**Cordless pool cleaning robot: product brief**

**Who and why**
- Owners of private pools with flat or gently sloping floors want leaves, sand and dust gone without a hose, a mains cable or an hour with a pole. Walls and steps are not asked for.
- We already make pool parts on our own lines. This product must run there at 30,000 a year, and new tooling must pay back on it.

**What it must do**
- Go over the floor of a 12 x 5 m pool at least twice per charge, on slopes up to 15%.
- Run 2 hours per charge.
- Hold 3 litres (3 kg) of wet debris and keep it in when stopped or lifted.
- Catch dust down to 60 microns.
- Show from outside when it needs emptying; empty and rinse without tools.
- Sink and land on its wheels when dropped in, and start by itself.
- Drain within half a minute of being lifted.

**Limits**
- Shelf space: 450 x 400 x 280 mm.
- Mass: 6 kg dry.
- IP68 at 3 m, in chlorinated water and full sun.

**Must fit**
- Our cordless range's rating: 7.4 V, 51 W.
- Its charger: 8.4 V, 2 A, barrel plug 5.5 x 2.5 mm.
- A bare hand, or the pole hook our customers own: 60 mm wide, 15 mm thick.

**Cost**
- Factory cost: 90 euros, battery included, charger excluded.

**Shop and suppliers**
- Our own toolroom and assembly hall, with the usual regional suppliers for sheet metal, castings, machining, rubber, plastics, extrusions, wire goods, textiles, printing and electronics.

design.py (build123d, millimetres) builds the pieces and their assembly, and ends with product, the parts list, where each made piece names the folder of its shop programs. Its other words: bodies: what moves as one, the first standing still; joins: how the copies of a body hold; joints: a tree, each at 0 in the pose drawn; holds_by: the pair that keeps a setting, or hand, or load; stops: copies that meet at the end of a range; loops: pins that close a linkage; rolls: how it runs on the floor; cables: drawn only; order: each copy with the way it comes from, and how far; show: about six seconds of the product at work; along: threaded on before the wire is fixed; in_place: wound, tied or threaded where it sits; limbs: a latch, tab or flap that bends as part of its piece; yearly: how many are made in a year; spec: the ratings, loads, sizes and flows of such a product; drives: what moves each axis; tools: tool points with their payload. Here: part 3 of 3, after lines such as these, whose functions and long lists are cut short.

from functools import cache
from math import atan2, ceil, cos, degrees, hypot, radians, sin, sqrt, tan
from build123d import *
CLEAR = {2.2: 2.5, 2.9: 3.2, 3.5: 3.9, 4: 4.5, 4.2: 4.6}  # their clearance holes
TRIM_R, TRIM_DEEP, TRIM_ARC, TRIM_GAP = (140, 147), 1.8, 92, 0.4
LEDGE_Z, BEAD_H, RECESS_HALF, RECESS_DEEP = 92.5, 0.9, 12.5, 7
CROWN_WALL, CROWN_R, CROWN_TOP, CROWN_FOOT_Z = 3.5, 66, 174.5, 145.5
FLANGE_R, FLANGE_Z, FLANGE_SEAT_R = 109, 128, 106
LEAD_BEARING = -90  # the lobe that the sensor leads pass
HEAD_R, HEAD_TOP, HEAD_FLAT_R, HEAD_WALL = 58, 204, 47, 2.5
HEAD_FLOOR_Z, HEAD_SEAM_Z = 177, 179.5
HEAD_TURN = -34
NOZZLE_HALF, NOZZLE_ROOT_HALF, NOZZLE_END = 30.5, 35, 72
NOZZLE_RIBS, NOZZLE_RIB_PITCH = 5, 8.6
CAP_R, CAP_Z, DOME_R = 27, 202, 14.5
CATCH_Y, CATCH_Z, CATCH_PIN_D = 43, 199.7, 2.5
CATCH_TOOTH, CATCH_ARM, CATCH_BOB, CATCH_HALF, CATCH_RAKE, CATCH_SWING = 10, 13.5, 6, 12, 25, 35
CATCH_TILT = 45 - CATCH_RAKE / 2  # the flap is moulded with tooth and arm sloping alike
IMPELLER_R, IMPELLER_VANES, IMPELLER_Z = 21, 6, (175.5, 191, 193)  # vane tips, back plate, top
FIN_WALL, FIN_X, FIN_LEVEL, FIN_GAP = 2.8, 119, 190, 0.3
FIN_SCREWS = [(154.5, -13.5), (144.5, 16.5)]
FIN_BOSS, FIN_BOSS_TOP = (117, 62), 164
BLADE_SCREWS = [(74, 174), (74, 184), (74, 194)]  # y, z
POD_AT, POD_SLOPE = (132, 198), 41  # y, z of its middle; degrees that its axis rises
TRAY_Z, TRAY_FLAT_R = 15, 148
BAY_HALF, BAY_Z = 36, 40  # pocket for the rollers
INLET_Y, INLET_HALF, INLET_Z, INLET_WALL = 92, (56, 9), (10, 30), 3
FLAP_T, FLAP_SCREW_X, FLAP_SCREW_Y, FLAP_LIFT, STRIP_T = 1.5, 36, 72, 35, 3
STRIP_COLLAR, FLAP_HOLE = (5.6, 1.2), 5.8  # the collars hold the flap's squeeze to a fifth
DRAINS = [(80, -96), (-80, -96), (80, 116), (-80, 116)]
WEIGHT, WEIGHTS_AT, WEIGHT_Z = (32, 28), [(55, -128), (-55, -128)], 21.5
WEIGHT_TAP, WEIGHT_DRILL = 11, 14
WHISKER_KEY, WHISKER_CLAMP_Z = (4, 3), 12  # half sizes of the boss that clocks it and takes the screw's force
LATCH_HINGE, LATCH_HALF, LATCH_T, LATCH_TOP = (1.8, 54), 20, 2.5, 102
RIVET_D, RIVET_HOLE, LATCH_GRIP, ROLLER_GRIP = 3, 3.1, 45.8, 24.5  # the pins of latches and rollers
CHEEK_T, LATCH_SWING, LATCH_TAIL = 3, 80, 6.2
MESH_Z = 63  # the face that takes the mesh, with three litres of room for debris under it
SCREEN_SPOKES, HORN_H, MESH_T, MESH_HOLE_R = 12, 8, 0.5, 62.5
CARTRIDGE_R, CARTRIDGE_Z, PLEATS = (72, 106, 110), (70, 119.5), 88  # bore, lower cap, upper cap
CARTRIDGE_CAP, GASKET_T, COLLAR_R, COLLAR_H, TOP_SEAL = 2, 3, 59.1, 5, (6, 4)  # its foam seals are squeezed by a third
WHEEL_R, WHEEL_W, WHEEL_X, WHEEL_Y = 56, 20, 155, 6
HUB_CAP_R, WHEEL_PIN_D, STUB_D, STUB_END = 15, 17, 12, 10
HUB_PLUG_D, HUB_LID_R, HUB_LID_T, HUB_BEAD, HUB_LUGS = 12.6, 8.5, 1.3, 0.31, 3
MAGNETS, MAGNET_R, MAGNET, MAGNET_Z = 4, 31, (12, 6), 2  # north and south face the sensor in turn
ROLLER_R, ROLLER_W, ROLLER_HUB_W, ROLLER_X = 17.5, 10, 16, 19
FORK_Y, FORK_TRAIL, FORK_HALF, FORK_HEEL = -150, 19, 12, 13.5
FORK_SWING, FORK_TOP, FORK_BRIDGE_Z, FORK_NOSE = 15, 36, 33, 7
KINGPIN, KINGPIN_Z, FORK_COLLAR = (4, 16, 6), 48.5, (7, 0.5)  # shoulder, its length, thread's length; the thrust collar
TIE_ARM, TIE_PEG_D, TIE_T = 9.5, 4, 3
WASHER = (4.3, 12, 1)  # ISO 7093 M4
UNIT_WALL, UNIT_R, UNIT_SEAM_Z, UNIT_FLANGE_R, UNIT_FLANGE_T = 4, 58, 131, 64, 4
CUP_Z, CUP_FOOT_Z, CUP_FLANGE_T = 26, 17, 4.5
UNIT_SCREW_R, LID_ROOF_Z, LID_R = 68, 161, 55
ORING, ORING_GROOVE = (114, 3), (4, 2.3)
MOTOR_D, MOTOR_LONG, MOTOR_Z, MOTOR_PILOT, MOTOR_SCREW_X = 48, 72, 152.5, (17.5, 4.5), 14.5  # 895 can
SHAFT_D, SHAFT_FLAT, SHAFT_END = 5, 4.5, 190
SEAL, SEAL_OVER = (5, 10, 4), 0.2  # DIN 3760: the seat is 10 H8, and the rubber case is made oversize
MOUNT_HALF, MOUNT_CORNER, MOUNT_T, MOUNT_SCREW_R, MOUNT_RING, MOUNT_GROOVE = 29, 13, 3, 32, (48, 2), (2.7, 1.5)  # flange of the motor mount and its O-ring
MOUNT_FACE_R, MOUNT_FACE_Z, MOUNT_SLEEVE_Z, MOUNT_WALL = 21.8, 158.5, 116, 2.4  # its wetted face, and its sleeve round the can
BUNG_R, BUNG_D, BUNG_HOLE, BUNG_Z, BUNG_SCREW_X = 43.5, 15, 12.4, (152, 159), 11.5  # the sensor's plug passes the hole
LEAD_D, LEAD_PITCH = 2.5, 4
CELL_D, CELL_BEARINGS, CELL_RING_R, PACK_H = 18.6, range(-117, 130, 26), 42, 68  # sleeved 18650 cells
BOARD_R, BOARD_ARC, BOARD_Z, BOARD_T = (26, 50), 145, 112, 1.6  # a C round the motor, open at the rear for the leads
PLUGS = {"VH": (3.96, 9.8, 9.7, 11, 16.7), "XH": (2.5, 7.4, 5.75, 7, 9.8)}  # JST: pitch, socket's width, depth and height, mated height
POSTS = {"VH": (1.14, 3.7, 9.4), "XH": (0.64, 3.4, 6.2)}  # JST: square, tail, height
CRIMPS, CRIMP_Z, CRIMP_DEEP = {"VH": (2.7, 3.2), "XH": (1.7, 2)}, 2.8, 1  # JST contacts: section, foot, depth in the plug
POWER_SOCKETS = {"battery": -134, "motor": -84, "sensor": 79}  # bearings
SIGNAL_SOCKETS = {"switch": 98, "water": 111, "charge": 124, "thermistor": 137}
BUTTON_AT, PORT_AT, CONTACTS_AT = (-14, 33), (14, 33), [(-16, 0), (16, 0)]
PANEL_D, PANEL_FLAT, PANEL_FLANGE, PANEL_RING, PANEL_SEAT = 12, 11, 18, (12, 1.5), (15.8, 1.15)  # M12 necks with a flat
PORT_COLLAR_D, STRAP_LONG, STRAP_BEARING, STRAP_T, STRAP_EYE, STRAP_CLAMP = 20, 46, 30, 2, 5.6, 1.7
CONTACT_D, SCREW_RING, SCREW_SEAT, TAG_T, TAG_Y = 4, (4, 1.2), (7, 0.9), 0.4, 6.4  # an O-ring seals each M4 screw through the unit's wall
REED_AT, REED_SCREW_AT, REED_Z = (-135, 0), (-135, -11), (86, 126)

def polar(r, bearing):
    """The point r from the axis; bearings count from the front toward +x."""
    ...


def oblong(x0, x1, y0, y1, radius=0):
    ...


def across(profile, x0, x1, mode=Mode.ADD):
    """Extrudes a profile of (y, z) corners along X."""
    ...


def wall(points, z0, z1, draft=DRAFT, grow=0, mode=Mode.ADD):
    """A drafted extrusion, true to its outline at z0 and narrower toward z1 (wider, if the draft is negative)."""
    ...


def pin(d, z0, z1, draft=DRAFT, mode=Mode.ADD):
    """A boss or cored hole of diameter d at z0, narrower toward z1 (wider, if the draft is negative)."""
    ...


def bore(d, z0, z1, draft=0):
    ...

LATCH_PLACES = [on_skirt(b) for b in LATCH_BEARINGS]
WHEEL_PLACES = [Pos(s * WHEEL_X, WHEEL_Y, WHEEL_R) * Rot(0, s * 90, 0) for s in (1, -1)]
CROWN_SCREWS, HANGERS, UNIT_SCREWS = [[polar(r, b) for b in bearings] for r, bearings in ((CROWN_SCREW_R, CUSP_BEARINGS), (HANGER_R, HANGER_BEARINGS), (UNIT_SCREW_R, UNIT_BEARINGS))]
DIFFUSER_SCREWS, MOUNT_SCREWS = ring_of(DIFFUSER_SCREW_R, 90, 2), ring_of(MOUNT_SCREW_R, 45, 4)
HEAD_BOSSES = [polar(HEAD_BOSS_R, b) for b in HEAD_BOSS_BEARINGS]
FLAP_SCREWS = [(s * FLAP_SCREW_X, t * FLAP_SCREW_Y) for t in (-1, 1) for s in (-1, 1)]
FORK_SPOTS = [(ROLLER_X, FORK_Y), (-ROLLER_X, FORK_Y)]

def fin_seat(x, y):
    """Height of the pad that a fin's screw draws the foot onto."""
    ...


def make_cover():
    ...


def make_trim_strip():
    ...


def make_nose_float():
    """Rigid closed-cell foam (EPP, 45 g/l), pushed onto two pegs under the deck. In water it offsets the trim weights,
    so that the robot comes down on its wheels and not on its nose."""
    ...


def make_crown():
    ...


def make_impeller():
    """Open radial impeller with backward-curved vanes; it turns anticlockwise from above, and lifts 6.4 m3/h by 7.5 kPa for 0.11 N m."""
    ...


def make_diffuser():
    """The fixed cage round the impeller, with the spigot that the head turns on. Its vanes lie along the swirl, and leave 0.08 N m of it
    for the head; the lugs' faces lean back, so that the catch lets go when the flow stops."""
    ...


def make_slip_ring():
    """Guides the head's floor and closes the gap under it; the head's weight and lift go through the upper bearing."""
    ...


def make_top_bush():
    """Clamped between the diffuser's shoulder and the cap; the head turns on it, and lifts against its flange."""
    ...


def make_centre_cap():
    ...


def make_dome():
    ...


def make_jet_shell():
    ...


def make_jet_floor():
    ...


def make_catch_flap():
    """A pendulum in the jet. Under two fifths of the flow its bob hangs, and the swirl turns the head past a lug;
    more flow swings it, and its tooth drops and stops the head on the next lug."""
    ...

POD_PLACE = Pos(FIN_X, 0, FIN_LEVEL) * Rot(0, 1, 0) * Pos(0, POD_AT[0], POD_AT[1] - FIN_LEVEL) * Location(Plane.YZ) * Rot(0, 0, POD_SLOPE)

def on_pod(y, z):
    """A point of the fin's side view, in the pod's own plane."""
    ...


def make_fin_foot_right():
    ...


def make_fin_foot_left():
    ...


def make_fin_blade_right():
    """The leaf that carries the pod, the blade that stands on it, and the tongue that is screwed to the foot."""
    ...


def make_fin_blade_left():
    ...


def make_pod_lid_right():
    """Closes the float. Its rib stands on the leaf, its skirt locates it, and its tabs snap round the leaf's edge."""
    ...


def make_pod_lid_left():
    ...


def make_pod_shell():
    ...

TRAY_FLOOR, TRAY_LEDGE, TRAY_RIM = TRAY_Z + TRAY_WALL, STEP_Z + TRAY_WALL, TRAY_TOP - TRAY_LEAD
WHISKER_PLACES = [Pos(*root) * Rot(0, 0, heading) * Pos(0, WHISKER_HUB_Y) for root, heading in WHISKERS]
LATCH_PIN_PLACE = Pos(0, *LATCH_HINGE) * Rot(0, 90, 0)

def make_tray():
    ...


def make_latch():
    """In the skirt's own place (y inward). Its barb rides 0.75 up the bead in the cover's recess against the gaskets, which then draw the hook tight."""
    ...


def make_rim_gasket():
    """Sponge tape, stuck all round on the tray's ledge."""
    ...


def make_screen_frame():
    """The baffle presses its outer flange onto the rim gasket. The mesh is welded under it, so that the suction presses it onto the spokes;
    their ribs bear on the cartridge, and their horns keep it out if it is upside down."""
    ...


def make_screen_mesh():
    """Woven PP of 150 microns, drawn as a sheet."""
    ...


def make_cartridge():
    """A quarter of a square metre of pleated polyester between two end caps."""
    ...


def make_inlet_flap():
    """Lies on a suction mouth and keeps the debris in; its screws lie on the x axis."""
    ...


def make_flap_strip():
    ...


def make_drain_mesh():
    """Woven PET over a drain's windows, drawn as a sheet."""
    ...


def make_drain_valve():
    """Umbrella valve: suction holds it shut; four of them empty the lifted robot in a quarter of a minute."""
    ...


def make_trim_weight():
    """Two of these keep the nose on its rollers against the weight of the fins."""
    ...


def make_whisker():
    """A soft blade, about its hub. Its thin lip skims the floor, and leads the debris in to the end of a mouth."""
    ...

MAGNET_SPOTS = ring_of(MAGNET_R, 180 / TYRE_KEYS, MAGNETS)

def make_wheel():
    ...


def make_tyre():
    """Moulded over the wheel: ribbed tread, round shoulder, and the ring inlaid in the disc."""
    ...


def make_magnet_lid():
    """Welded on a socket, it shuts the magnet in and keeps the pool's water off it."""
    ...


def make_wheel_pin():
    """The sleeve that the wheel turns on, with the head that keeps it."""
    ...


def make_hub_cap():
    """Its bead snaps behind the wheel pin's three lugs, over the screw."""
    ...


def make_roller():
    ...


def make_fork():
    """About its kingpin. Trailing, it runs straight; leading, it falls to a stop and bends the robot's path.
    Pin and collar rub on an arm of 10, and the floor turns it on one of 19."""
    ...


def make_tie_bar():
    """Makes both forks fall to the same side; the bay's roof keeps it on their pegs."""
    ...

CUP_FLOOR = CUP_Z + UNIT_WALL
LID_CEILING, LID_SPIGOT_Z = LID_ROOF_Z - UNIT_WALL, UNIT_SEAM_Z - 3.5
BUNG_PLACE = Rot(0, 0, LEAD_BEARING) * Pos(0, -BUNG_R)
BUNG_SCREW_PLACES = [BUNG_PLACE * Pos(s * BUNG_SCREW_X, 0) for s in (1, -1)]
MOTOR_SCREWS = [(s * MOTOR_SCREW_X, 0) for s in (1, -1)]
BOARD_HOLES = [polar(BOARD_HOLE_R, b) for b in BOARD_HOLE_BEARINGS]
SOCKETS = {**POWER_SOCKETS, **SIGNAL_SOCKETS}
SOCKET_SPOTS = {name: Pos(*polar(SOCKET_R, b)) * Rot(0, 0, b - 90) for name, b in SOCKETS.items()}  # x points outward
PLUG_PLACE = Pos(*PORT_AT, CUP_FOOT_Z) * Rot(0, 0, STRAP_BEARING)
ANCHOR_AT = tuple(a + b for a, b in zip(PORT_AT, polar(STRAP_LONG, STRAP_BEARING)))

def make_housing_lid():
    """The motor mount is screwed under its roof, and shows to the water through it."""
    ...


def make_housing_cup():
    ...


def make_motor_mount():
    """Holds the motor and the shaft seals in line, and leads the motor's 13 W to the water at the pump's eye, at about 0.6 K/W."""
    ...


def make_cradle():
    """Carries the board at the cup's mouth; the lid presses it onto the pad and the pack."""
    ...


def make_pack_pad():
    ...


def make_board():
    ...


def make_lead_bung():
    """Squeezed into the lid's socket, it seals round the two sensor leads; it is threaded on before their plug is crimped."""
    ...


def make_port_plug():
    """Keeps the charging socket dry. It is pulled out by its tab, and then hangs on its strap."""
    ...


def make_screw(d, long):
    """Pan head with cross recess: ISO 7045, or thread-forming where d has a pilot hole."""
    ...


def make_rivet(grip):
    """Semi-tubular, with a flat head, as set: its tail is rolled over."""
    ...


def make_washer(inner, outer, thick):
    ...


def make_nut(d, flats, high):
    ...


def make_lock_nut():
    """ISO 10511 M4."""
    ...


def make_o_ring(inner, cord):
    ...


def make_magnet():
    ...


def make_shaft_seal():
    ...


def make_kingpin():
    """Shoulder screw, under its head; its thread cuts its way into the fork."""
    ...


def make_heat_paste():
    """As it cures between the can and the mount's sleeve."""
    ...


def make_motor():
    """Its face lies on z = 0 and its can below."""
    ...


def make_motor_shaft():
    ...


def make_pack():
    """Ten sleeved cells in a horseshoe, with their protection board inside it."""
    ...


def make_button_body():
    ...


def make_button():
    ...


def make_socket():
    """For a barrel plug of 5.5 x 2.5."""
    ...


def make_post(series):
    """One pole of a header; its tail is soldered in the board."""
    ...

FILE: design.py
def make_board_socket(series):
    """The shroud of a two-pole header, with its keyway."""
    (pitch, wide, deep, high, _), post = PLUGS[series], make_post(series)
    with BuildPart() as socket:
        wall(oblong(-wide / 2, wide / 2, -deep / 2, deep / 2), 0, high, 0)
        wall(oblong(0.8 - wide / 2, wide / 2 - 0.8, 0.8 - deep / 2, deep / 2 - 0.8), 2, high, 0, mode=Mode.SUBTRACT)
        wall(oblong(-1, 1, -deep, 0), 3, high, 0, mode=Mode.SUBTRACT)
        with GridLocations(pitch, 0, 2, 1):
            add(post, mode=Mode.SUBTRACT)
    return socket.part


def make_crimp(series):
    """One pole of a plug: it is crimped on the lead and grips the post."""
    (wide, deep), (side, _, high) = CRIMPS[series], POSTS[series]
    with BuildPart() as crimp:
        wall(oblong(-wide / 2, wide / 2, -deep / 2, deep / 2), CRIMP_Z, PLUGS[series][-1] - CRIMP_DEEP, 0)
        wall(oblong(-side / 2, side / 2, -side / 2, side / 2), CRIMP_Z, high + 0.6, 0, mode=Mode.SUBTRACT)
    return crimp.part


def make_plug(series):
    (pitch, wide, deep, _, top), (x, y), entry = PLUGS[series], CRIMPS[series], POSTS[series][0] / 2 + 0.2
    with BuildPart() as plug:
        wall(oblong(0.8 - wide / 2, wide / 2 - 0.8, 0.8 - deep / 2, deep / 2 - 0.8), 2, top, 0, 0.015)
        wall(oblong(-0.9, 0.9, -deep / 2, 0), 3.5, top, 0)  # key
        with GridLocations(pitch, 0, 2, 1):
            wall(oblong(-x / 2, x / 2, -y / 2, y / 2), CRIMP_Z, top, 0, mode=Mode.SUBTRACT)
            wall(oblong(-entry, entry, -entry, entry), 2, CRIMP_Z, 0, mode=Mode.SUBTRACT)
    return plug.part


def make_solder_tag():
    with BuildPart() as tag:
        pin(8, 0, TAG_T, 0)
        across([(3, 0), (TAG_Y + TAG_T / 2, 0), (TAG_Y + TAG_T / 2, 8), (TAG_Y - TAG_T / 2, 8), (TAG_Y - TAG_T / 2, TAG_T), (3, TAG_T)], -1.5, 1.5)
        bore(CONTACT_D + 0.3, 0, TAG_T)
    return tag.part


def make_reed_sensor():
    """A potted reed switch in a barrel, hung by its lug beside the left wheel."""
    reach = REED_SCREW_AT[1] - REED_AT[1]
    with BuildPart() as sensor:
        pin(8, REED_Z[0], REED_Z[1], 0)
        wall(oblong(-4, 4, reach - 4, 4, 3.9), REED_Z[1], REED_Z[1] - 2.5, 0)
        with Locations((0, reach)):
            bore(CLEAR[2.9], REED_Z[1], REED_Z[1] - 2.5)
    return sensor.part


# ---------------------------------------------------------------- assembly

UP = Rot(180, 0, 0)  # for a screw or panel part that goes in from below
HEAD = Rot(0, 0, HEAD_TURN)
CATCH_PLACE = HEAD * Pos(0, CATCH_Y, CATCH_Z) * Rot(-CATCH_TILT, 0, 0)
LEFT_POD_PLACE = Pos(-FIN_X, 0, FIN_LEVEL) * Rot(0, -1, 0) * Pos(0, POD_AT[0], POD_AT[1] - FIN_LEVEL) * Location(Plane.YZ) * Rot(0, 0, POD_SLOPE) * Rot(180, 0, 0)
POD_PLACES = [POD_PLACE, LEFT_POD_PLACE]
BLADE_SCREW_PLACES = [place * Pos(u, s * v, FIN_WALL) for place, s in zip(POD_PLACES, (1, -1)) for u, v in (on_pod(*p) for p in BLADE_SCREWS)]
FLAP_PLACES = [Rot(0, 0, a) * Pos(0, FLAP_SCREW_Y, INLET_Z[1]) for a in (180, 0)]
ROLLER_PLACES = [Pos(x, y - FORK_TRAIL, ROLLER_R) * Rot(0, 90, 0) for x, y in FORK_SPOTS]
BUTTON_PLACE, PORT_PLACE = [Pos(*p, CUP_Z) * UP for p in (BUTTON_AT, PORT_AT)]
SOCKET_PLACES = {name: Pos(0, 0, BOARD_Z + BOARD_T) * place for name, place in SOCKET_SPOTS.items()}
POWER_POLES, SIGNAL_POLES = [[SOCKET_PLACES[name] * Pos(s * PLUGS[series][0] / 2, 0) for name in sockets for s in (1, -1)] for sockets, series in ((POWER_SOCKETS, "VH"), (SIGNAL_SOCKETS, "XH"))]

if __name__ == "__main__":
    trim, latch, whisker, flap, strip = make_trim_strip(), make_latch(), make_whisker(), make_inlet_flap(), make_flap_strip()
    wheel, tyre, wheel_pin, magnet, roller, fork = make_wheel(), make_tyre(), make_wheel_pin(), make_magnet(), make_roller(), make_fork()
    hub_cap, magnet_lid, pod_shell, seal, tag = make_hub_cap(), make_magnet_lid(), make_pod_shell(), make_shaft_seal(), make_solder_tag()
    latch_pin, roller_pin, washer, screw_ring, contact_nut = make_rivet(LATCH_GRIP), make_rivet(ROLLER_GRIP), make_washer(*WASHER), make_o_ring(*SCREW_RING), make_lock_nut()
    drain_mesh, drain_valve, weight, kingpin, panel_ring = make_drain_mesh(), make_drain_valve(), make_trim_weight(), make_kingpin(), make_o_ring(*PANEL_RING)
    assembly = Compound(children=[
        Location() * make_tray(),  # Tray-1
        Location() * make_cover(),  # Cover-1
        *[Rot(0, 0, -90 + s * (TRIM_GAP + TRIM_ARC / 2)) * trim for s in (1, -1)],  # Trim strip
        Location() * make_nose_float(),  # Nose float-1
        Location() * make_crown(),  # Crown-1
        *[Pos(*p, FLANGE_Z) * UP * make_screw(3.5, 13) for p in CROWN_SCREWS],  # Crown screw
        Location() * make_diffuser(),  # Diffuser-1
        *[Pos(*p, CROWN_TOP + 3) * make_screw(2.9, 9.5) for p in DIFFUSER_SCREWS],  # Diffuser screw
        Location() * make_slip_ring(),  # Slip ring-1
        HEAD * make_jet_floor(),  # Jet floor-1
        HEAD * make_jet_shell(),  # Jet shell-1
        Location() * make_top_bush(),  # Top bush-1
        CATCH_PLACE * make_catch_flap(),  # Catch flap-1
        *[HEAD * Pos(*p, HEAD_FLOOR_Z) * UP * make_screw(2.2, 9.5) for p in HEAD_BOSSES],  # Head screw
        Location() * make_centre_cap(),  # Centre cap-1
        Location() * make_dome(),  # Dome-1
        Pos(0, 0, CAP_Z + HEAD_WALL + 2.1) * make_screw(2.9, 9.5),  # Cap screw-1
        Location() * make_impeller(),  # Impeller-1
        Pos(0, 0, IMPELLER_Z[2]) * make_screw(2.5, 8),  # Impeller screw-1
        Location() * make_housing_lid(),  # Housing lid-1
        Location() * make_housing_cup(),  # Housing cup-1
        Pos(0, 0, UNIT_SEAM_Z - ORING_GROOVE[1] / 2) * make_o_ring(*ORING),  # Housing O-ring-1
        *[Pos(*p, UNIT_SEAM_Z - CUP_FLANGE_T) * UP * make_screw(3.5, 16) for p in UNIT_SCREWS],  # Housing screw
        *[Pos(*p, UNIT_SEAM_Z) * UP * make_screw(3.5, 13) for p in HANGERS],  # Hanger screw
        Pos(0, 0, MOTOR_Z) * make_motor(),  # Motor-1
        Pos(0, 0, MOTOR_Z) * make_motor_shaft(),  # Motor shaft-1
        Location() * make_motor_mount(),  # Motor mount-1
        Location() * make_heat_paste(),  # Heat paste-1
        Pos(0, 0, LID_CEILING + MOUNT_GROOVE[1] / 2) * make_o_ring(*MOUNT_RING),  # Mount O-ring-1
        *[Pos(*p, MOUNT_FACE_Z) * make_screw(4, 12) for p in MOTOR_SCREWS],  # Motor screw
        *[Pos(*p, MOUNT_FACE_Z - SCREW_SEAT[1] / 2) * screw_ring for p in MOTOR_SCREWS],  # Motor O-ring
        *[Pos(*p, LID_CEILING - MOUNT_T) * UP * make_screw(2.9, 9.5) for p in MOUNT_SCREWS],  # Mount screw
        *[Pos(0, 0, LID_ROOF_Z + k * SEAL[2]) * seal for k in (0, 1)],  # Shaft seal
        BUNG_PLACE * Pos(0, 0, BUNG_Z[0]) * make_lead_bung(),  # Lead bung-1
        *[place * Pos(0, 0, BUNG_Z[1]) * washer for place in BUNG_SCREW_PLACES],  # Bung washer
        *[place * Pos(0, 0, BUNG_Z[1] + WASHER[2]) * make_screw(3.5, 9.5) for place in BUNG_SCREW_PLACES],  # Bung screw
        Location() * make_cradle(),  # Cradle-1
        Pos(0, 0, CUP_FLOOR) * make_pack(),  # Battery pack-1
        Pos(0, 0, CUP_FLOOR + PACK_H) * make_pack_pad(),  # Pack pad-1
        Pos(0, 0, BOARD_Z) * make_board(),  # Controller board-1
        *[Pos(*p, BOARD_Z + BOARD_T) * make_screw(2.9, 9.5) for p in BOARD_HOLES],  # Board screw
        *[SOCKET_PLACES[name] * make_board_socket("VH") for name in POWER_SOCKETS],  # Power header
        *[place * make_post("VH") for place in POWER_POLES],  # Power post
        *[SOCKET_PLACES[name] * make_plug("VH") for name in POWER_SOCKETS],  # Power plug
        *[place * make_crimp("VH") for place in POWER_POLES],  # Power crimp
        *[SOCKET_PLACES[name] * make_board_socket("XH") for name in SIGNAL_SOCKETS],  # Signal header
        *[place * make_post("XH") for place in SIGNAL_POLES],  # Signal post
        *[SOCKET_PLACES[name] * make_plug("XH") for name in SIGNAL_SOCKETS],  # Signal plug
        *[place * make_crimp("XH") for place in SIGNAL_POLES],  # Signal crimp
        BUTTON_PLACE * make_button_body(),  # Power switch-1
        BUTTON_PLACE * make_button(),  # Power button-1
        Pos(*BUTTON_AT, CUP_FLOOR) * make_nut(12, 14, 3),  # Switch nut-1
        PORT_PLACE * make_socket(),  # Charging socket-1
        Pos(*PORT_AT, CUP_FLOOR) * make_nut(12, 14, 4.3),  # Socket nut-1
        *[Pos(*p, CUP_Z + PANEL_SEAT[1] / 2) * panel_ring for p in (BUTTON_AT, PORT_AT)],  # Panel O-ring
        PLUG_PLACE * make_port_plug(),  # Port plug-1
        Pos(*ANCHOR_AT, CUP_FOOT_Z - STRAP_CLAMP - WASHER[2]) * washer,  # Strap washer-1
        Pos(*ANCHOR_AT, CUP_FOOT_Z - STRAP_CLAMP - WASHER[2]) * UP * make_screw(2.9, 9.5),  # Strap screw-1
        *[Pos(*p, CUP_Z) * UP * make_screw(CONTACT_D, 12) for p in CONTACTS_AT],  # Water contact
        *[Pos(*p, CUP_Z + SCREW_SEAT[1] / 2) * screw_ring for p in CONTACTS_AT],  # Contact O-ring
        *[Pos(*p, CUP_FLOOR) * tag for p in CONTACTS_AT],  # Contact tag
        *[Pos(*p, CUP_FLOOR + TAG_T) * contact_nut for p in CONTACTS_AT],  # Contact nut
        Pos(*REED_AT) * make_reed_sensor(),  # Wheel sensor-1
        Pos(*REED_SCREW_AT, REED_Z[1] - 2.5) * UP * make_screw(2.9, 9.5),  # Sensor screw-1
        Location() * make_fin_foot_right(),  # Right fin foot-1
        Location() * make_fin_foot_left(),  # Left fin foot-1
        POD_PLACE * make_fin_blade_right(),  # Right fin blade-1
        LEFT_POD_PLACE * make_fin_blade_left(),  # Left fin blade-1
        POD_PLACE * make_pod_lid_right(),  # Right pod lid-1
        LEFT_POD_PLACE * make_pod_lid_left(),  # Left pod lid-1
        *[place * pod_shell for place in POD_PLACES],  # Pod shell
        *[place * make_screw(2.9, 9.5) for place in BLADE_SCREW_PLACES],  # Blade screw
        *[Pos(s * x, y, fin_seat(x, y) + 3) * make_screw(4.2, 13) for s in (1, -1) for x, y in FIN_SCREWS],  # Foot screw

        *[Pos(s * FIN_BOSS[0], FIN_BOSS[1], fin_seat(*FIN_BOSS) - 4.5) * UP * make_screw(3.5, 16) for s in (1, -1)],  # Heel screw
        *[place * latch for place in LATCH_PLACES],  # Latch
        *[place * LATCH_PIN_PLACE * latch_pin for place in LATCH_PLACES],  # Latch pin
        Location() * make_screen_frame(),  # Screen frame-1
        Pos(0, 0, MESH_Z - MESH_T) * make_screen_mesh(),  # Screen mesh-1
        Location() * make_rim_gasket(),  # Rim gasket-1
        Location() * make_cartridge(),  # Filter cartridge-1
        Pos(0, 0, CARTRIDGE_Z[0] + CARTRIDGE_CAP) * make_washer(2 * (COLLAR_R - GASKET_T), 2 * COLLAR_R, COLLAR_H),  # Cartridge bore seal-1
        Pos(0, 0, CARTRIDGE_Z[1]) * make_washer(2 * FLANGE_SEAT_R - TOP_SEAL[0], 2 * FLANGE_SEAT_R + TOP_SEAL[0], TOP_SEAL[1]),  # Cartridge top seal-1
        *[place * flap for place in FLAP_PLACES],  # Inlet flap
        *[place * Pos(0, 0, STRIP_COLLAR[1]) * strip for place in FLAP_PLACES],  # Flap strip
        *[Pos(*p, INLET_Z[1] + STRIP_COLLAR[1] + STRIP_T) * make_screw(2.9, 13) for p in FLAP_SCREWS],  # Flap screw
        *[Pos(*p, TRAY_FLOOR) * drain_mesh for p in DRAINS],  # Drain mesh
        *[Pos(*p, TRAY_Z) * drain_valve for p in DRAINS],  # Drain valve
        *[Pos(*p, WEIGHT_Z) * weight for p in WEIGHTS_AT],  # Trim weight
        *[Pos(*p, TRAY_Z) * UP * make_screw(4, 16) for p in WEIGHTS_AT],  # Weight screw
        *[place * whisker for place in WHISKER_PLACES],  # Whisker
        *[place * Pos(0, 0, WHISKER_CLAMP_Z - WASHER[2]) * washer for place in WHISKER_PLACES],  # Whisker washer
        *[place * Pos(0, 0, WHISKER_CLAMP_Z - WASHER[2]) * UP * make_screw(3.5, 13) for place in WHISKER_PLACES],  # Whisker screw
        *[place * wheel for place in WHEEL_PLACES],  # Wheel
        *[place * tyre for place in WHEEL_PLACES],  # Tyre
        *[WHEEL_PLACES[1] * Pos(*p, MAGNET_Z) * magnet for p in MAGNET_SPOTS],  # Magnet
        *[WHEEL_PLACES[1] * Pos(*p) * magnet_lid for p in MAGNET_SPOTS],  # Magnet lid
        *[place * wheel_pin for place in WHEEL_PLACES],  # Wheel pin
        *[place * Pos(0, 0, STUB_END + 2.5) * make_screw(4.2, 13) for place in WHEEL_PLACES],  # Wheel screw
        *[place * Pos(0, 0, WHEEL_W - 0.2 - HUB_LID_T) * hub_cap for place in WHEEL_PLACES],  # Hub cap
        *[Pos(*p) * fork for p in FORK_SPOTS],  # Fork
        *[Pos(*p, KINGPIN_Z) * kingpin for p in FORK_SPOTS],  # Kingpin
        Pos(0, FORK_Y + TIE_ARM, FORK_TOP) * make_tie_bar(),  # Tie bar-1
        *[place * roller for place in ROLLER_PLACES],  # Guide roller
        *[place * roller_pin for place in ROLLER_PLACES],  # Roller pin
    ])


# ---------------------------------------------------------------- product


def copies(name, count):
    return [f"{name}-{k + 1}" for k in range(count)]


def made(name, material, finish, **more):
    return {name: {"folder": name.lower().replace(" ", "_"), "material": material, "finish": finish, **more}}


def stainless(size, *names, **more):
    return {name: {"bought": size, "material": "stainless steel 316", "finish": "stainless steel", **more} for name in names}


def patched(name, d, pitch, long, grams):
    """A screw that turns or shakes: a nylon patch locks its thread."""
    return stainless(f"pan head screw M{d} x {long}, A4, with a nylon locking patch", name, grams=grams, threads=[thread(True, d, pitch, 0, -long)])


def connector(housing, metal, sold_as, housing_grams, metal_grams):
    return {housing: {"bought": sold_as, "material": "PA6", "finish": WHITE, "grams": housing_grams}, metal: {"bought": sold_as, "material": "brass", "finish": "tin", "grams": metal_grams}}


def thread(male, d, pitch, z0, z1, x=0):
    return {"male": male, "d": d, "pitch": pitch, "from": [x, 0, z0], "to": [x, 0, z1]}


def spot(place, *point):
    return [round(v, 2) for v in (place * Pos(*point)).position]


def heading(place, *way):
    return [round(v, 4) for v in (place * Pos(*way)).position - place.position]


GREY, DARK, BLUE, NAVY, WHITE = "#7b8391 plastic", "#4f5866 plastic", "#1477cf plastic", "#12309a plastic", "#d9dde0 plastic"
MOTOR = "brushed DC pump motor 895, 7.4 V 51 W, 2900 rpm at 0.12 N m, ball bearings, long stainless shaft, soldered leads"
SWITCH = "sealed panel push button 12 mm, keyed neck, flange 18, latching, flush, 2 A, IP68"
CARTRIDGE = "pleated filter cartridge 220 x 53, polyester, 0.26 m2, 50 microns, with two foam seals"
SOCKET = "sealed DC barrel socket, panel 5.5 x 2.5, keyed M12 neck, flange 18, 24 V 5 A"

pieces = {
    **made("Cover", "ASA", GREY),
    **made("Trim strip", "PC", NAVY),
    **made("Nose float", "foam", WHITE),
    **made("Crown", "PC", "clear"),
    **made("Diffuser", "ABS", BLUE),
    **made("Slip ring", "acetal (POM)", BLUE),
    **made("Jet floor", "PC", "clear"),
    **made("Jet shell", "PC", "clear"),
    **made("Top bush", "acetal (POM)", WHITE),
    **made("Catch flap", "stainless steel 316", "stainless steel"),
    **made("Centre cap", "PC", NAVY),
    **made("Dome", "PC", "clear"),
    **made("Impeller", "PP-GF30", BLUE),
    **made("Housing lid", "PC", BLUE),
    **made("Housing cup", "PC", BLUE),
    **made("Motor mount", "aluminium A380", "#1477cf paint"),
    **made("Lead bung", "silicone", "black rubber"),
    **made("Cradle", "ABS V0", "black plastic"),
    **made("Pack pad", "foam", "black rubber"),
    **made("Controller board", "FR4", "green"),
    **made("Port plug", "silicone", "black rubber"),
    **made("Right fin foot", "PC", "clear"),
    **made("Left fin foot", "PC", "clear"),
    **made("Right fin blade", "PC", "clear"),
    **made("Left fin blade", "PC", "clear"),
    **made("Right pod lid", "ASA", DARK),
    **made("Left pod lid", "ASA", DARK),
    **made("Pod shell", "ASA", DARK),
    **made("Tray", "PC", "clear"),
    **made("Latch", "PC", "clear"),
    **made("Screen frame", "PP", GREY),
    **made("Screen mesh", "PP", DARK),
    **made("Inlet flap", "silicone", WHITE),
    **made("Flap strip", "PP", GREY),
    **made("Drain mesh", "PET", DARK),
    **made("Drain valve", "silicone", WHITE),
    **made("Trim weight", "stainless steel 316", "stainless steel", threads=[thread(False, 4, 0.7, 0, WEIGHT_TAP)]),
    **made("Whisker", "TPE", "black rubber"),
    **made("Wheel", "PP", "#8e99a3 plastic"),
    **made("Tyre", "TPE", BLUE),
    **made("Wheel pin", "acetal (POM)", "#8e99a3 plastic"),
    **made("Hub cap", "PP", "#8e99a3 plastic"),
    **made("Magnet lid", "PP", "#8e99a3 plastic"),
    **made("Fork", "acetal (POM)", WHITE),
    **made("Tie bar", "acetal (POM)", WHITE),
    **made("Guide roller", "acetal (POM)", GREY),
    "Motor": {"bought": MOTOR, "material": "steel", "finish": "zinc steel", "grams": 530, "threads": [thread(False, 4, 0.7, 0, -7, s * MOTOR_SCREW_X) for s in (1, -1)]},
    "Motor shaft": {"bought": MOTOR, "material": "stainless steel 316", "finish": "stainless steel", "grams": 7, "threads": [thread(False, 2.5, 0.45, SHAFT_END - MOTOR_Z, SHAFT_END - MOTOR_Z - 8)]},
    "Heat paste": {"bought": "thermally conductive silicone adhesive, 1.5 W/m K, 4 ml", "material": "silicone", "finish": WHITE, "grams": 7},
    "Shaft seal": {"bought": "rotary shaft seal 5 x 10 x 4, rubber cased, greased", "material": "rubber NBR", "finish": "black rubber", "grams": 0.4},
    "Battery pack": {"bought": "lithium-ion battery pack 7.4 V 15 Ah, 2S5P 18650, 15 A, with protection board and thermistor", "material": "steel", "finish": "#3a7fd0 plastic", "grams": 500},
    "Power switch": {"bought": SWITCH, "material": "stainless steel 316", "finish": "stainless steel", "grams": 6, "threads": [thread(True, 12, 0.75, 0, -12)]},
    "Power button": {"bought": SWITCH, "material": "stainless steel 316", "finish": "stainless steel", "grams": 0.8},
    "Switch nut": {"bought": "panel nut M12 x 0.75", "material": "brass", "finish": "nickel", "grams": 1.1, "threads": [thread(False, 12, 0.75, 0, 3)]},
    "Charging socket": {"bought": SOCKET, "material": "brass", "finish": "nickel", "grams": 8, "threads": [thread(True, 12, 1, 0, -14)]},
    "Socket nut": {"bought": "panel nut M12 x 1", "material": "brass", "finish": "nickel", "grams": 2, "threads": [thread(False, 12, 1, 0, 4.3)]},
    **connector("Power header", "Power post", "JST VH shrouded header B2P-VH-FB-B, 2 poles, 10 A", 0.5, 0.14),
    **connector("Power plug", "Power crimp", "JST VH keyed plug VHR-2N with crimp contacts, 10 A", 0.5, 0.2),
    **connector("Signal header", "Signal post", "JST XH header B2B-XH-A, 2 poles, 3 A", 0.2, 0.03),
    **connector("Signal plug", "Signal crimp", "JST XH keyed plug XHP-2 with crimp contacts, 3 A", 0.15, 0.05),
    "Contact tag": {"bought": "tinned ring lug, 4.3 hole, with an upright tail", "material": "brass", "finish": "tin", "grams": 0.2},
    "Wheel sensor": {"bought": "potted reed sensor, barrel 8 x 40 with lug, 10 W, IP68", "material": "ABS", "finish": "black plastic", "grams": 6},
    "Filter cartridge": {"bought": CARTRIDGE, "material": "polyester", "finish": "#6b7078 plastic", "grams": 255},
    "Cartridge bore seal": {"bought": CARTRIDGE, "material": "foam", "finish": "black rubber", "grams": 0.7},
    "Cartridge top seal": {"bought": CARTRIDGE, "material": "foam", "finish": "black rubber", "grams": 2},
    "Housing O-ring": {"bought": "ORING 114x3", "material": "rubber EPDM"},  # 50 Shore A, to keep the flanges' stress low
    "Mount O-ring": {"bought": "ORING 48x2", "material": "rubber EPDM"},
    "Panel O-ring": {"bought": "ORING 12x1.5", "material": "rubber EPDM"},
    **{name: {"bought": "ORING 4x1.2", "material": "rubber EPDM"} for name in ("Contact O-ring", "Motor O-ring")},
    "Rim gasket": {"bought": "self-adhesive sponge tape 4 x 4, closed-cell EPDM, soft (15 kPa), 1.1 m", "material": "foam", "finish": "black rubber", "grams": 2.3},
    "Magnet": {"bought": "MAGNET 12x6"},
    **stainless("TAPPING 2.2x9.5", "Head screw"),
    **stainless("TAPPING 2.9x9.5", "Diffuser screw", "Cap screw", "Mount screw", "Board screw", "Strap screw", "Sensor screw", "Blade screw"),
    **stainless("TAPPING 2.9x13", "Flap screw"),
    **stainless("TAPPING 3.5x9.5", "Bung screw"),
    **stainless("TAPPING 3.5x13", "Crown screw", "Hanger screw", "Whisker screw"),
    **stainless("TAPPING 3.5x16", "Housing screw", "Heel screw"),
    **stainless("TAPPING 4.2x13", "Foot screw", "Wheel screw"),
    **patched("Impeller screw", 2.5, 0.45, 8, 0.5),
    **stainless("ISO7045 M4x12", "Water contact"),
    **patched("Motor screw", 4, 0.7, 12, 2),
    **patched("Weight screw", 4, 0.7, 16, 2.3),
    **stainless("ISO10511 M4", "Contact nut"),
    **stainless("large washer ISO7093 M4, 12 x 1, A4", "Bung washer", "Strap washer", "Whisker washer", grams=0.8),
    **stainless("thread-forming shoulder screw, shoulder 4 x 16, thread 2.9 x 6, A4", "Kingpin", grams=2.4, threads=[thread(True, 2.9, -1.1, -KINGPIN[1], -sum(KINGPIN[1:]))]),
    **stainless("semi-tubular rivet 3 x 48, flat head, A4", "Latch pin", grams=2.7, set=True),
    **stainless("semi-tubular rivet 3 x 26, flat head, A4", "Roller pin", grams=1.5, set=True),
}


def lead(d, colour, *corners):
    """An insulated lead: straight runs between the corners, each bend three and a third diameters in radius."""
    spots = [Vector(c) for c in corners]
    ways = [(b - a).normalized() for a, b in zip(spots, spots[1:])]
    marks, radius = [(spots[0], ways[0])], 3.3 * d
    for corner, come, go in zip(spots[1:], ways, ways[1:]):
        half = radians(come.get_angle(go)) / 2
        back = radius * tan(half)
        marks += [(corner - come * back, come), (corner + (go - come).normalized() * radius * (1 / cos(half) - 1), (come + go).normalized()), (corner + go * back, go)]
    marks.append((spots[-1], ways[-1]))
    return {"d": d, "finish": f"{colour} rubber", "through": [["body", [round(v, 2) for v in p], [round(v, 3) for v in way]] for p, way in marks]}


def pole(name, side):
    """Where a lead leaves its crimp."""
    pitch, *_, top = PLUGS["VH" if name in POWER_SOCKETS else "XH"]
    return spot(SOCKET_PLACES[name], side * pitch / 2, 0, top - CRIMP_DEEP)


def arch(name, side, z, bearing):
    """The corners of a lead that rises from its crimp to height z and runs round the motor to a bearing."""
    r, start = hypot(*pole(name, side)[:2]), SOCKETS[name]
    steps = ceil(abs(bearing - start) / 30)
    return [pole(name, side), *[(*polar(r, start + (bearing - start) * k / steps), z) for k in range(steps + 1)]]


def riser(d, colour, name, side, z, bearing, low, *corners):
    """A lead from its plug, round to the gap at the rear, down through it to height low, and on to its terminal."""
    way = arch(name, side, z, bearing)
    return lead(d, colour, *way, (*way[-1][:2], low), *corners)


def pack_lead(d, colour, name, side, z, bearing):
    """It leaves the pack's wrapping at the end cell."""
    cell, low = Vector(polar(CELL_RING_R, CELL_BEARINGS[-1 if bearing > 0 else 0])), CUP_FLOOR + PACK_H - 12 - 2 * side
    end = cell + (Vector(arch(name, side, z, bearing)[-1][:2]) - cell).normalized() * CELL_D / 2
    return riser(d, colour, name, side, z, bearing, low, (end.X, end.Y, low))


def floor_lead(d, colour, name, side, z, bearing, low, terminal):
    """It ends upright, at a terminal above or below its last run."""
    return riser(d, colour, name, side, z, bearing, low, (*terminal[:2], low), terminal)


def charge_lead(side, colour):
    x, y, z = spot(PORT_PLACE, 0, -3 * side, -18.5)
    return riser(1.5, colour, "charge", side, 131, 160, 70, (x, y, z + 8), (x, y, z))


def sensor_lead(side):
    """Half a turn of slack round the motor, so that the lid lifts 75 with the plug in; then up through the bung, down a lobe, under the crown's flange and into the sensor."""
    z, place = 140.3 - 1.7 * side, Rot(0, 0, LEAD_BEARING) * Pos(-side * LEAD_PITCH / 2, 0)
    inside = [*arch("sensor", side, z, 60)[:2], *[(*polar(BUNG_R + 1.5, b), z) for b in (50, 25, 0, -25, -50, -68)]]
    way = [(BUNG_R, z), (BUNG_R, BUNG_Z[1] + 8.5), (57, BUNG_Z[1] + 8.5), (72, 153), (88, 149), (94, 141), (94, FLANGE_Z - 3), (116, FLANGE_Z - 3), (-REED_AT[0] - 3.5, REED_Z[1] - 5)]
    return lead(LEAD_D, "black", *inside, *[spot(place, 0, -r, high) for r, high in way])


def put(*names, way=(0, 0, 1), travel=30):
    return {"put": list(names), "from": list(way), "travel": travel}


def group(name, first, *steps):
    return {"group": name, "steps": [{"put": first}, *steps]}


def hinge(name, on, at, axis, **more):
    return {"name": name, "type": "hinge", "on": on, "moves": name, "at": list(at), "axis": list(axis), **more}


def fin_steps(k, side, place):
    out = heading(place, 0, 0, 1)
    return [
        group(f"{side} pod", [f"{side} pod lid-1"], put(f"Pod shell-{k + 1}", way=out, travel=10)),
        group(f"{side} fin", [f"{side} fin foot-1"], put(f"{side} fin blade-1", way=[-v for v in out]), put(*copies("Blade screw", 6)[3 * k : 3 * k + 3], way=out, travel=40), put(f"@{side} pod", way=out, travel=45)),
    ]


def wheel_steps(k, place):
    out, n = heading(place, 0, 0, 1), k + 1
    tyre = {"put": [f"Tyre-{n}"], "in_place": "poured"}  # injected over the wheel
    magnets = [put(*copies(name, MAGNETS), way=[-v for v in out], travel=10) for name in ("Magnet", "Magnet lid") if k]
    return [group(f"wheel {n}", [f"Wheel-{n}"], tyre, *magnets), *[put(name, way=out) for name in (f"@wheel {n}", f"Wheel pin-{n}", f"Wheel screw-{n}", f"Hub cap-{n}")]]


def fork_steps(n):
    return group(f"fork {n}", [f"Fork-{n}"], put(f"Guide roller-{n}", way=DOWN, travel=40), put(f"Roller pin-{n}", way=X))


def connector_steps(housing, metal):
    """The battery's comes last."""
    return [put(f"{kind} {housing}-{n}", f"{kind} {metal}-{2 * n - 1}", f"{kind} {metal}-{2 * n}") for kind, n in CONNECTORS[::-1]]


def latch_steps(n, place):
    return [{"put": [f"Latch-{n}"], "path": [[0, 0, BEAD_H - 0.05], heading(place, 0, -20, 0)]}, put(f"Latch pin-{n}", way=heading(place, 1, 0, 0), travel=55)]


X, Z, DOWN, SIDES = (1, 0, 0), (0, 0, 1), (0, 0, -1), ("right", "left")
POLES = ((1, "red"), (-1, "black"))
CONNECTORS = [(kind, k + 1) for kind, sockets in (("Power", POWER_SOCKETS), ("Signal", SIGNAL_SOCKETS)) for k in range(len(sockets))]
CAUGHT = -HEAD_TURN - 1  # the head's turn to the first lug

product = {
    "name": "Cordless pool floor robot",
    "yearly": 30000,
    "pieces": pieces,
    "bodies": {
        "body": ["Tray-1"],
        "impeller": ["Motor shaft-1", "Impeller-1", "Impeller screw-1"],
        "jet head": ["Jet floor-1", "Jet shell-1", *copies("Head screw", len(HEAD_BOSSES))],
        "catch": ["Catch flap-1"],
        "right wheel": ["Wheel-1", "Tyre-1"],
        "left wheel": ["Wheel-2", "Tyre-2", *copies("Magnet", MAGNETS), *copies("Magnet lid", MAGNETS)],
        **{f"{side} fork": [f"{name}-{k + 1}" for name in ("Fork", "Kingpin", "Roller pin")] for k, side in enumerate(SIDES)},
        "tie bar": ["Tie bar-1"],
        **{f"{side} roller": [f"Guide roller-{k + 1}"] for k, side in enumerate(SIDES)},
        **{f"latch {k + 1}": [name] for k, name in enumerate(copies("Latch", len(LATCH_PLACES)))},
        "button": ["Power button-1"],
        "port plug": ["Port plug-1"],
    },
    "joins": [
        *[[name, "Cover-1", "glue"] for name in copies("Trim strip", 2)],
        *[[name, "Motor mount-1", "press"] for name in copies("Shaft seal", 2)],  # rubber; the water pushes them onto their shoulder
        ["Lead bung-1", "Housing lid-1", "press"],
        ["Nose float-1", "Cover-1", "press"],  # the water lifts it against the deck
        *[["Heat paste-1", name, "glue"] for name in ("Motor mount-1", "Motor-1")],
        ["Pack pad-1", "Battery pack-1", "glue"],
        *[[f"{kind} post-{2 * n - k}", "Controller board-1", "solder"] for kind, n in CONNECTORS for k in (0, 1)],
        *[[f"{kind} plug-{n}", f"{kind} header-{n}", "press"] for kind, n in CONNECTORS],  # held by JST's own lock
        *[[f"Pod shell-{k + 1}", f"{side.title()} pod lid-1", "weld"] for k, side in enumerate(SIDES)],  # ultrasonic; drawn as welded, without its ridge
        *[[f"{side.title()} pod lid-1", f"{side.title()} fin blade-1", "snap"] for side in SIDES],
        *[[name, "Tray-1", "stake"] for name in copies("Latch pin", len(LATCH_PLACES))],
        ["Screen mesh-1", "Screen frame-1", "weld"],
        *[[name, "Tray-1", "glue"] for name in ("Rim gasket-1", *copies("Drain mesh", len(DRAINS)))],
        *[[valve, mesh, "snap"] for valve, mesh in zip(copies("Drain valve", len(DRAINS)), copies("Drain mesh", len(DRAINS)))],
        *[[f"{a}-{n}", f"{b}-{n}", how] for a, b, how in (("Tyre", "Wheel", "overmould"), ("Hub cap", "Wheel pin", "snap"), ("Roller pin", "Fork", "stake")) for n in (1, 2)],
        *[[name, "Wheel-2", "weld"] for name in copies("Magnet lid", MAGNETS)],
    ],
    "joints": [
        hinge("impeller", "body", (0, 0, IMPELLER_Z[0]), Z),
        hinge("jet head", "body", (0, 0, HEAD_SEAM_Z), Z, holds_by="load"),  # the swirl turns it; while the pump runs, the catch stops it every half turn
        hinge("catch", "jet head", spot(CATCH_PLACE, 0, 0, 0), heading(HEAD, *X), range=[0, CATCH_SWING], holds_by="load"),
        *[hinge(f"{side} wheel", "body", spot(place, 0, 0, WHEEL_W / 2), X) for side, place in zip(SIDES, WHEEL_PLACES)],
        *[hinge(f"{side} fork", "body", (*at, BAY_Z), Z, range=[-FORK_SWING, FORK_SWING], holds_by="load") for side, at in zip(SIDES, FORK_SPOTS)],
        hinge("tie bar", "right fork", (ROLLER_X, FORK_Y + TIE_ARM, FORK_TOP + TIE_T / 2), Z, range=[-FORK_SWING, FORK_SWING]),
        *[hinge(f"{side} roller", f"{side} fork", spot(place, 0, 0, 0), X) for side, place in zip(SIDES, ROLLER_PLACES)],
        *[hinge(f"latch {k + 1}", "body", spot(place, 0, *LATCH_HINGE), heading(place, *X), range=[0, LATCH_SWING], holds_by=[f"Latch-{k + 1}", "Cover-1"]) for k, place in enumerate(LATCH_PLACES)],  # the gaskets give as its barb passes the bead
        {"name": "button", "type": "slide", "on": "body", "moves": "button", "at": [*BUTTON_AT, CUP_Z], "axis": list(Z), "range": [0, 1.6], "holds_by": ["Power button-1", "Power switch-1"]},
        hinge("port plug", "body", spot(PLUG_PLACE, 0, 12 - STRAP_LONG, -STRAP_T / 2), heading(PLUG_PLACE, -1, 0, 0), range=[0, 100], flexes="Port plug-1", lifted=True, holds_by=["Port plug-1", "Housing cup-1"]),
    ],
    "loops": [{"between": ["tie bar", "left fork"], "at": [-ROLLER_X, FORK_Y + TIE_ARM, FORK_TOP + TIE_T / 2], "axis": list(Z)}],
    "stops": [
        *[{"joint": "catch", "at": at, "between": ["Catch flap-1", "Jet shell-1"]} for at in (0, CATCH_SWING)],
        *[{"joint": f"{side} fork", "at": at, "between": [f"Fork-{k + 1}", "Tray-1"]} for k, side in enumerate(SIDES) for at in (-FORK_SWING, FORK_SWING)],
        *[{"joint": f"latch {k + 1}", "at": at, "between": [f"Latch-{k + 1}", other]} for k in range(len(LATCH_PLACES)) for at, other in ((0, "Cover-1"), (LATCH_SWING, "Tray-1"))],
    ],
    "limbs": [
        {"name": f"{end} flap", "of": f"Inlet flap-{k + 1}", "box": [[-INLET_HALF[0] - 8, 6, -1], [INLET_HALF[0] + 8, 40, FLAP_T + 1]], "at": spot(place, 0, 6, FLAP_T / 2), "axis": heading(place, *X), "range": [0, FLAP_LIFT]}
        for k, (end, place) in enumerate(zip(("front", "rear"), FLAP_PLACES))
    ],
    "drives": [{"joint": "impeller", "by": ["Motor-1", "Motor shaft-1"], "rated": 0.12, "peak": 0.16, "speed": 2900 * 6}],  # the peak is the controller's limit of 9 A
    "tools": [{"on": "Tray-1", "at": [0, -INLET_Y, INLET_Z[1]], "payload_kg": 3}],  # three litres of wet debris
    "rolls": {"along": [0, -1, 0], "wheels": [[f"{side} {kind}", f"{name}-{k + 1}"] for kind, name in (("wheel", "Tyre"), ("roller", "Guide roller")) for k, side in enumerate(SIDES)]},
    # Rails. 7.4 V: from the pack, protected at 15 A, through the board's 10 A fuse; 6.6 A running, limited to 9 A.
    #   5 V: from the board's 24 V regulator, fed through a diode from the power switch or from the charger; 30 mA.
    #   8.4 V: from the outside CC/CV charger, 2 A, through a fuse and two MOSFETs back to back. The controller shuts them only for a supply
    #     of 8.2 to 8.6 V and a pack at 0 to 45 C, opens them once a second to measure, and leaves them open when the pack is full.
    # Pump motor: low-side MOSFET with shunt and freewheel diode; two 1.25 mm2 leads, soldered to the motor, 180 long. It has no brake.
    #   To reverse, it pauses and then runs a second at a third of its speed. Its 13 W of heat leave through the wetted motor mount.
    #   It first starts 30 s after the water contacts are wetted, when the robot has landed.
    # Power switch: cuts the 5 V rail, so the gate falls and the pump stops; two 0.25 mm2 leads. There is no other stop button.
    # Wheel sensor: pulled-up input; two black leads through the bung. Water contacts: ADC input; one lead each.
    # Pack thermistor: ADC input, which stops the pump at 55 C; two 0.25 mm2 leads.
    # Charging socket: two 0.33 mm2 leads (AWG 22); an input senses it across 12 kOhm and blocks the pump.
    "cables": [
        *[pack_lead(2.2, colour, "battery", side, 137, -162) for side, colour in POLES],
        *[floor_lead(2.2, colour, "motor", side, 140.5, -173, 62.5 - 2 * side, (-side * MOTOR_SCREW_X, 0, MOTOR_Z - MOTOR_LONG - 8)) for side, colour in POLES],
        *[pack_lead(1.3, "blue", "thermistor", side, 128, 152) for side, _ in POLES],
        *[charge_lead(side, colour) for side, colour in POLES],
        *[floor_lead(1.3, "white", "water", side, 134, 169, 45.5 - 1.5 * side, (x, y + TAG_Y, CUP_FLOOR + 8)) for (x, y), side in zip(CONTACTS_AT, (-1, 1))],
        *[floor_lead(1.3, "yellow", "switch", side, 137, 178, 54, spot(BUTTON_PLACE, 0, -2.5 * side, -23)) for side, _ in POLES],
        *[sensor_lead(side) for side, _ in POLES],
    ],
    "order": [
        {"put": ["Tray-1"]},
        put(*copies("Trim weight", 2), "Rim gasket-1", travel=80),
        put(*copies("Weight screw", 2), way=DOWN),
        put(*copies("Inlet flap", 2), *copies("Drain mesh", len(DRAINS)), travel=80),
        put(*copies("Flap strip", 2), travel=70),
        put(*copies("Flap screw", 4), travel=70),
        put(*copies("Drain valve", len(DRAINS)), *copies("Whisker", 4), way=DOWN),
        put(*copies("Whisker washer", 4), way=DOWN),
        put(*copies("Whisker screw", 4), way=DOWN),
        fork_steps(1),
        fork_steps(2),
        group("steering", ["Tie bar-1"], put("@fork 1", "@fork 2", way=DOWN)),
        put("@steering", way=DOWN, travel=50),
        put(*copies("Kingpin", 2), travel=65),
        *[step for k, place in enumerate(WHEEL_PLACES) for step in wheel_steps(k, place)],
        group("screen", ["Screen frame-1"], put("Screen mesh-1", way=DOWN)),
        put("@screen", travel=50),
        put("Filter cartridge-1", "Cartridge bore seal-1", "Cartridge top seal-1"),
        group("drive", ["Motor mount-1"],
              put("Motor-1", "Motor shaft-1", way=DOWN, travel=80),
              put("Shaft seal-1", *copies("Motor O-ring", 2), travel=35),
              put("Shaft seal-2", *copies("Motor screw", 2), travel=45),
              {"put": ["Heat paste-1"], "in_place": "poured"}),
        group("lid", ["Housing lid-1"],
              put("Lead bung-1"),  # on the sensor's leads, after their plug has gone through the hole
              put(*copies("Bung washer", 2)),
              put(*copies("Bung screw", 2)),
              put("Mount O-ring-1", way=DOWN, travel=35),
              put("@drive", way=DOWN, travel=70),
              put(*copies("Mount screw", 4), way=DOWN, travel=95)),
        group("board", ["Controller board-1"], *connector_steps("header", "post")),
        group("carrier", ["Cradle-1"], put("@board"), put(*copies("Board screw", 3))),
        group("pack", ["Battery pack-1"], put("Pack pad-1")),
        group("sealed unit", ["Housing cup-1"],
              put(*copies("Panel O-ring", 2), *copies("Contact O-ring", 2), way=DOWN),
              put("Power switch-1", "Power button-1", way=DOWN, travel=40),
              put("Charging socket-1", *copies("Water contact", 2), way=DOWN, travel=40),
              put("Port plug-1", way=DOWN),
              put("Strap washer-1", way=DOWN),
              put("Strap screw-1", way=DOWN),
              put("Switch nut-1", "Socket nut-1", *copies("Contact tag", 2), travel=110),
              put(*copies("Contact nut", 2), travel=110),
              put("@pack", "Housing O-ring-1", travel=105),
              put("@carrier", travel=40),
              *connector_steps("plug", "crimp"),  # at the cup's mouth, with the lid held over it
              put("@lid", travel=70),
              put(*copies("Housing screw", 6), way=DOWN)),
        group("head", ["Jet floor-1"], put("Catch flap-1"), put("Jet shell-1"), put(*copies("Head screw", len(HEAD_BOSSES)), way=DOWN)),
        *[step for k, side in enumerate(SIDES) for step in fin_steps(k, side.title(), POD_PLACES[k])],
        group("top", ["Cover-1"],
              put(*copies("Trim strip", 2)),
              put("Nose float-1", way=DOWN, travel=100),
              put("Crown-1", way=DOWN, travel=135),
              put(*copies("Crown screw", 6), way=DOWN, travel=100),
              put("@sealed unit", way=DOWN, travel=150),
              put(*copies("Hanger screw", 3), "Wheel sensor-1", way=DOWN, travel=135),  # the sensor has come with the unit, on its leads
              put("Sensor screw-1", way=DOWN, travel=100),
              put("Impeller-1"),
              put("Impeller screw-1"),
              put("Diffuser-1"),
              put(*copies("Diffuser screw", 2), "Slip ring-1", travel=40),
              put("@head", travel=35),
              put("Top bush-1"),
              put("Centre cap-1"),
              put("Dome-1"),
              put("Cap screw-1"),
              put("@Right fin", "@Left fin", travel=50),
              put(*copies("Foot screw", 4), travel=60),
              put(*copies("Heel screw", 2), way=DOWN, travel=110)),
        put("@top", travel=120),
        *[step for k, place in enumerate(LATCH_PLACES) for step in latch_steps(k + 1, place)],  # riveted on earlier, standing open, and only shut now
    ],
    "show": [
        {"move": {"impeller": 540, "jet head": CAUGHT, "front flap": FLAP_LIFT, "rear flap": FLAP_LIFT}, "seconds": 0.7},
        {"move": {"impeller": 2340, "catch": CATCH_SWING, "roll": 300}, "seconds": 1.8},
        {"move": {"catch": 0, "front flap": 0, "rear flap": 0}, "seconds": 0.4},
        {"move": {"impeller": 3240, "jet head": CAUGHT + 180, "front flap": FLAP_LIFT, "rear flap": FLAP_LIFT}, "seconds": 1.2},
        {"move": {"impeller": 5040, "catch": CATCH_SWING, "right fork": FORK_SWING, "roll": 0}, "seconds": 1.9},
    ],
    "spec": {
        "size": [385, 355, 239],
        "grams": 5200,
        "volts": 7.4,
        "watts": 51,
        "ip": 68,
        "run_hours": 2,
        "flows": [{"of": "water", "bar": 0.05, "in": [0, -INLET_Y, INLET_Z[0] + 3], "out": spot(HEAD, NOZZLE_RIB_PITCH / 2, NOZZLE_END - 5, 190), "open": {"front flap": FLAP_LIFT, "rear flap": FLAP_LIFT, "catch": CATCH_SWING}}],
    },
}
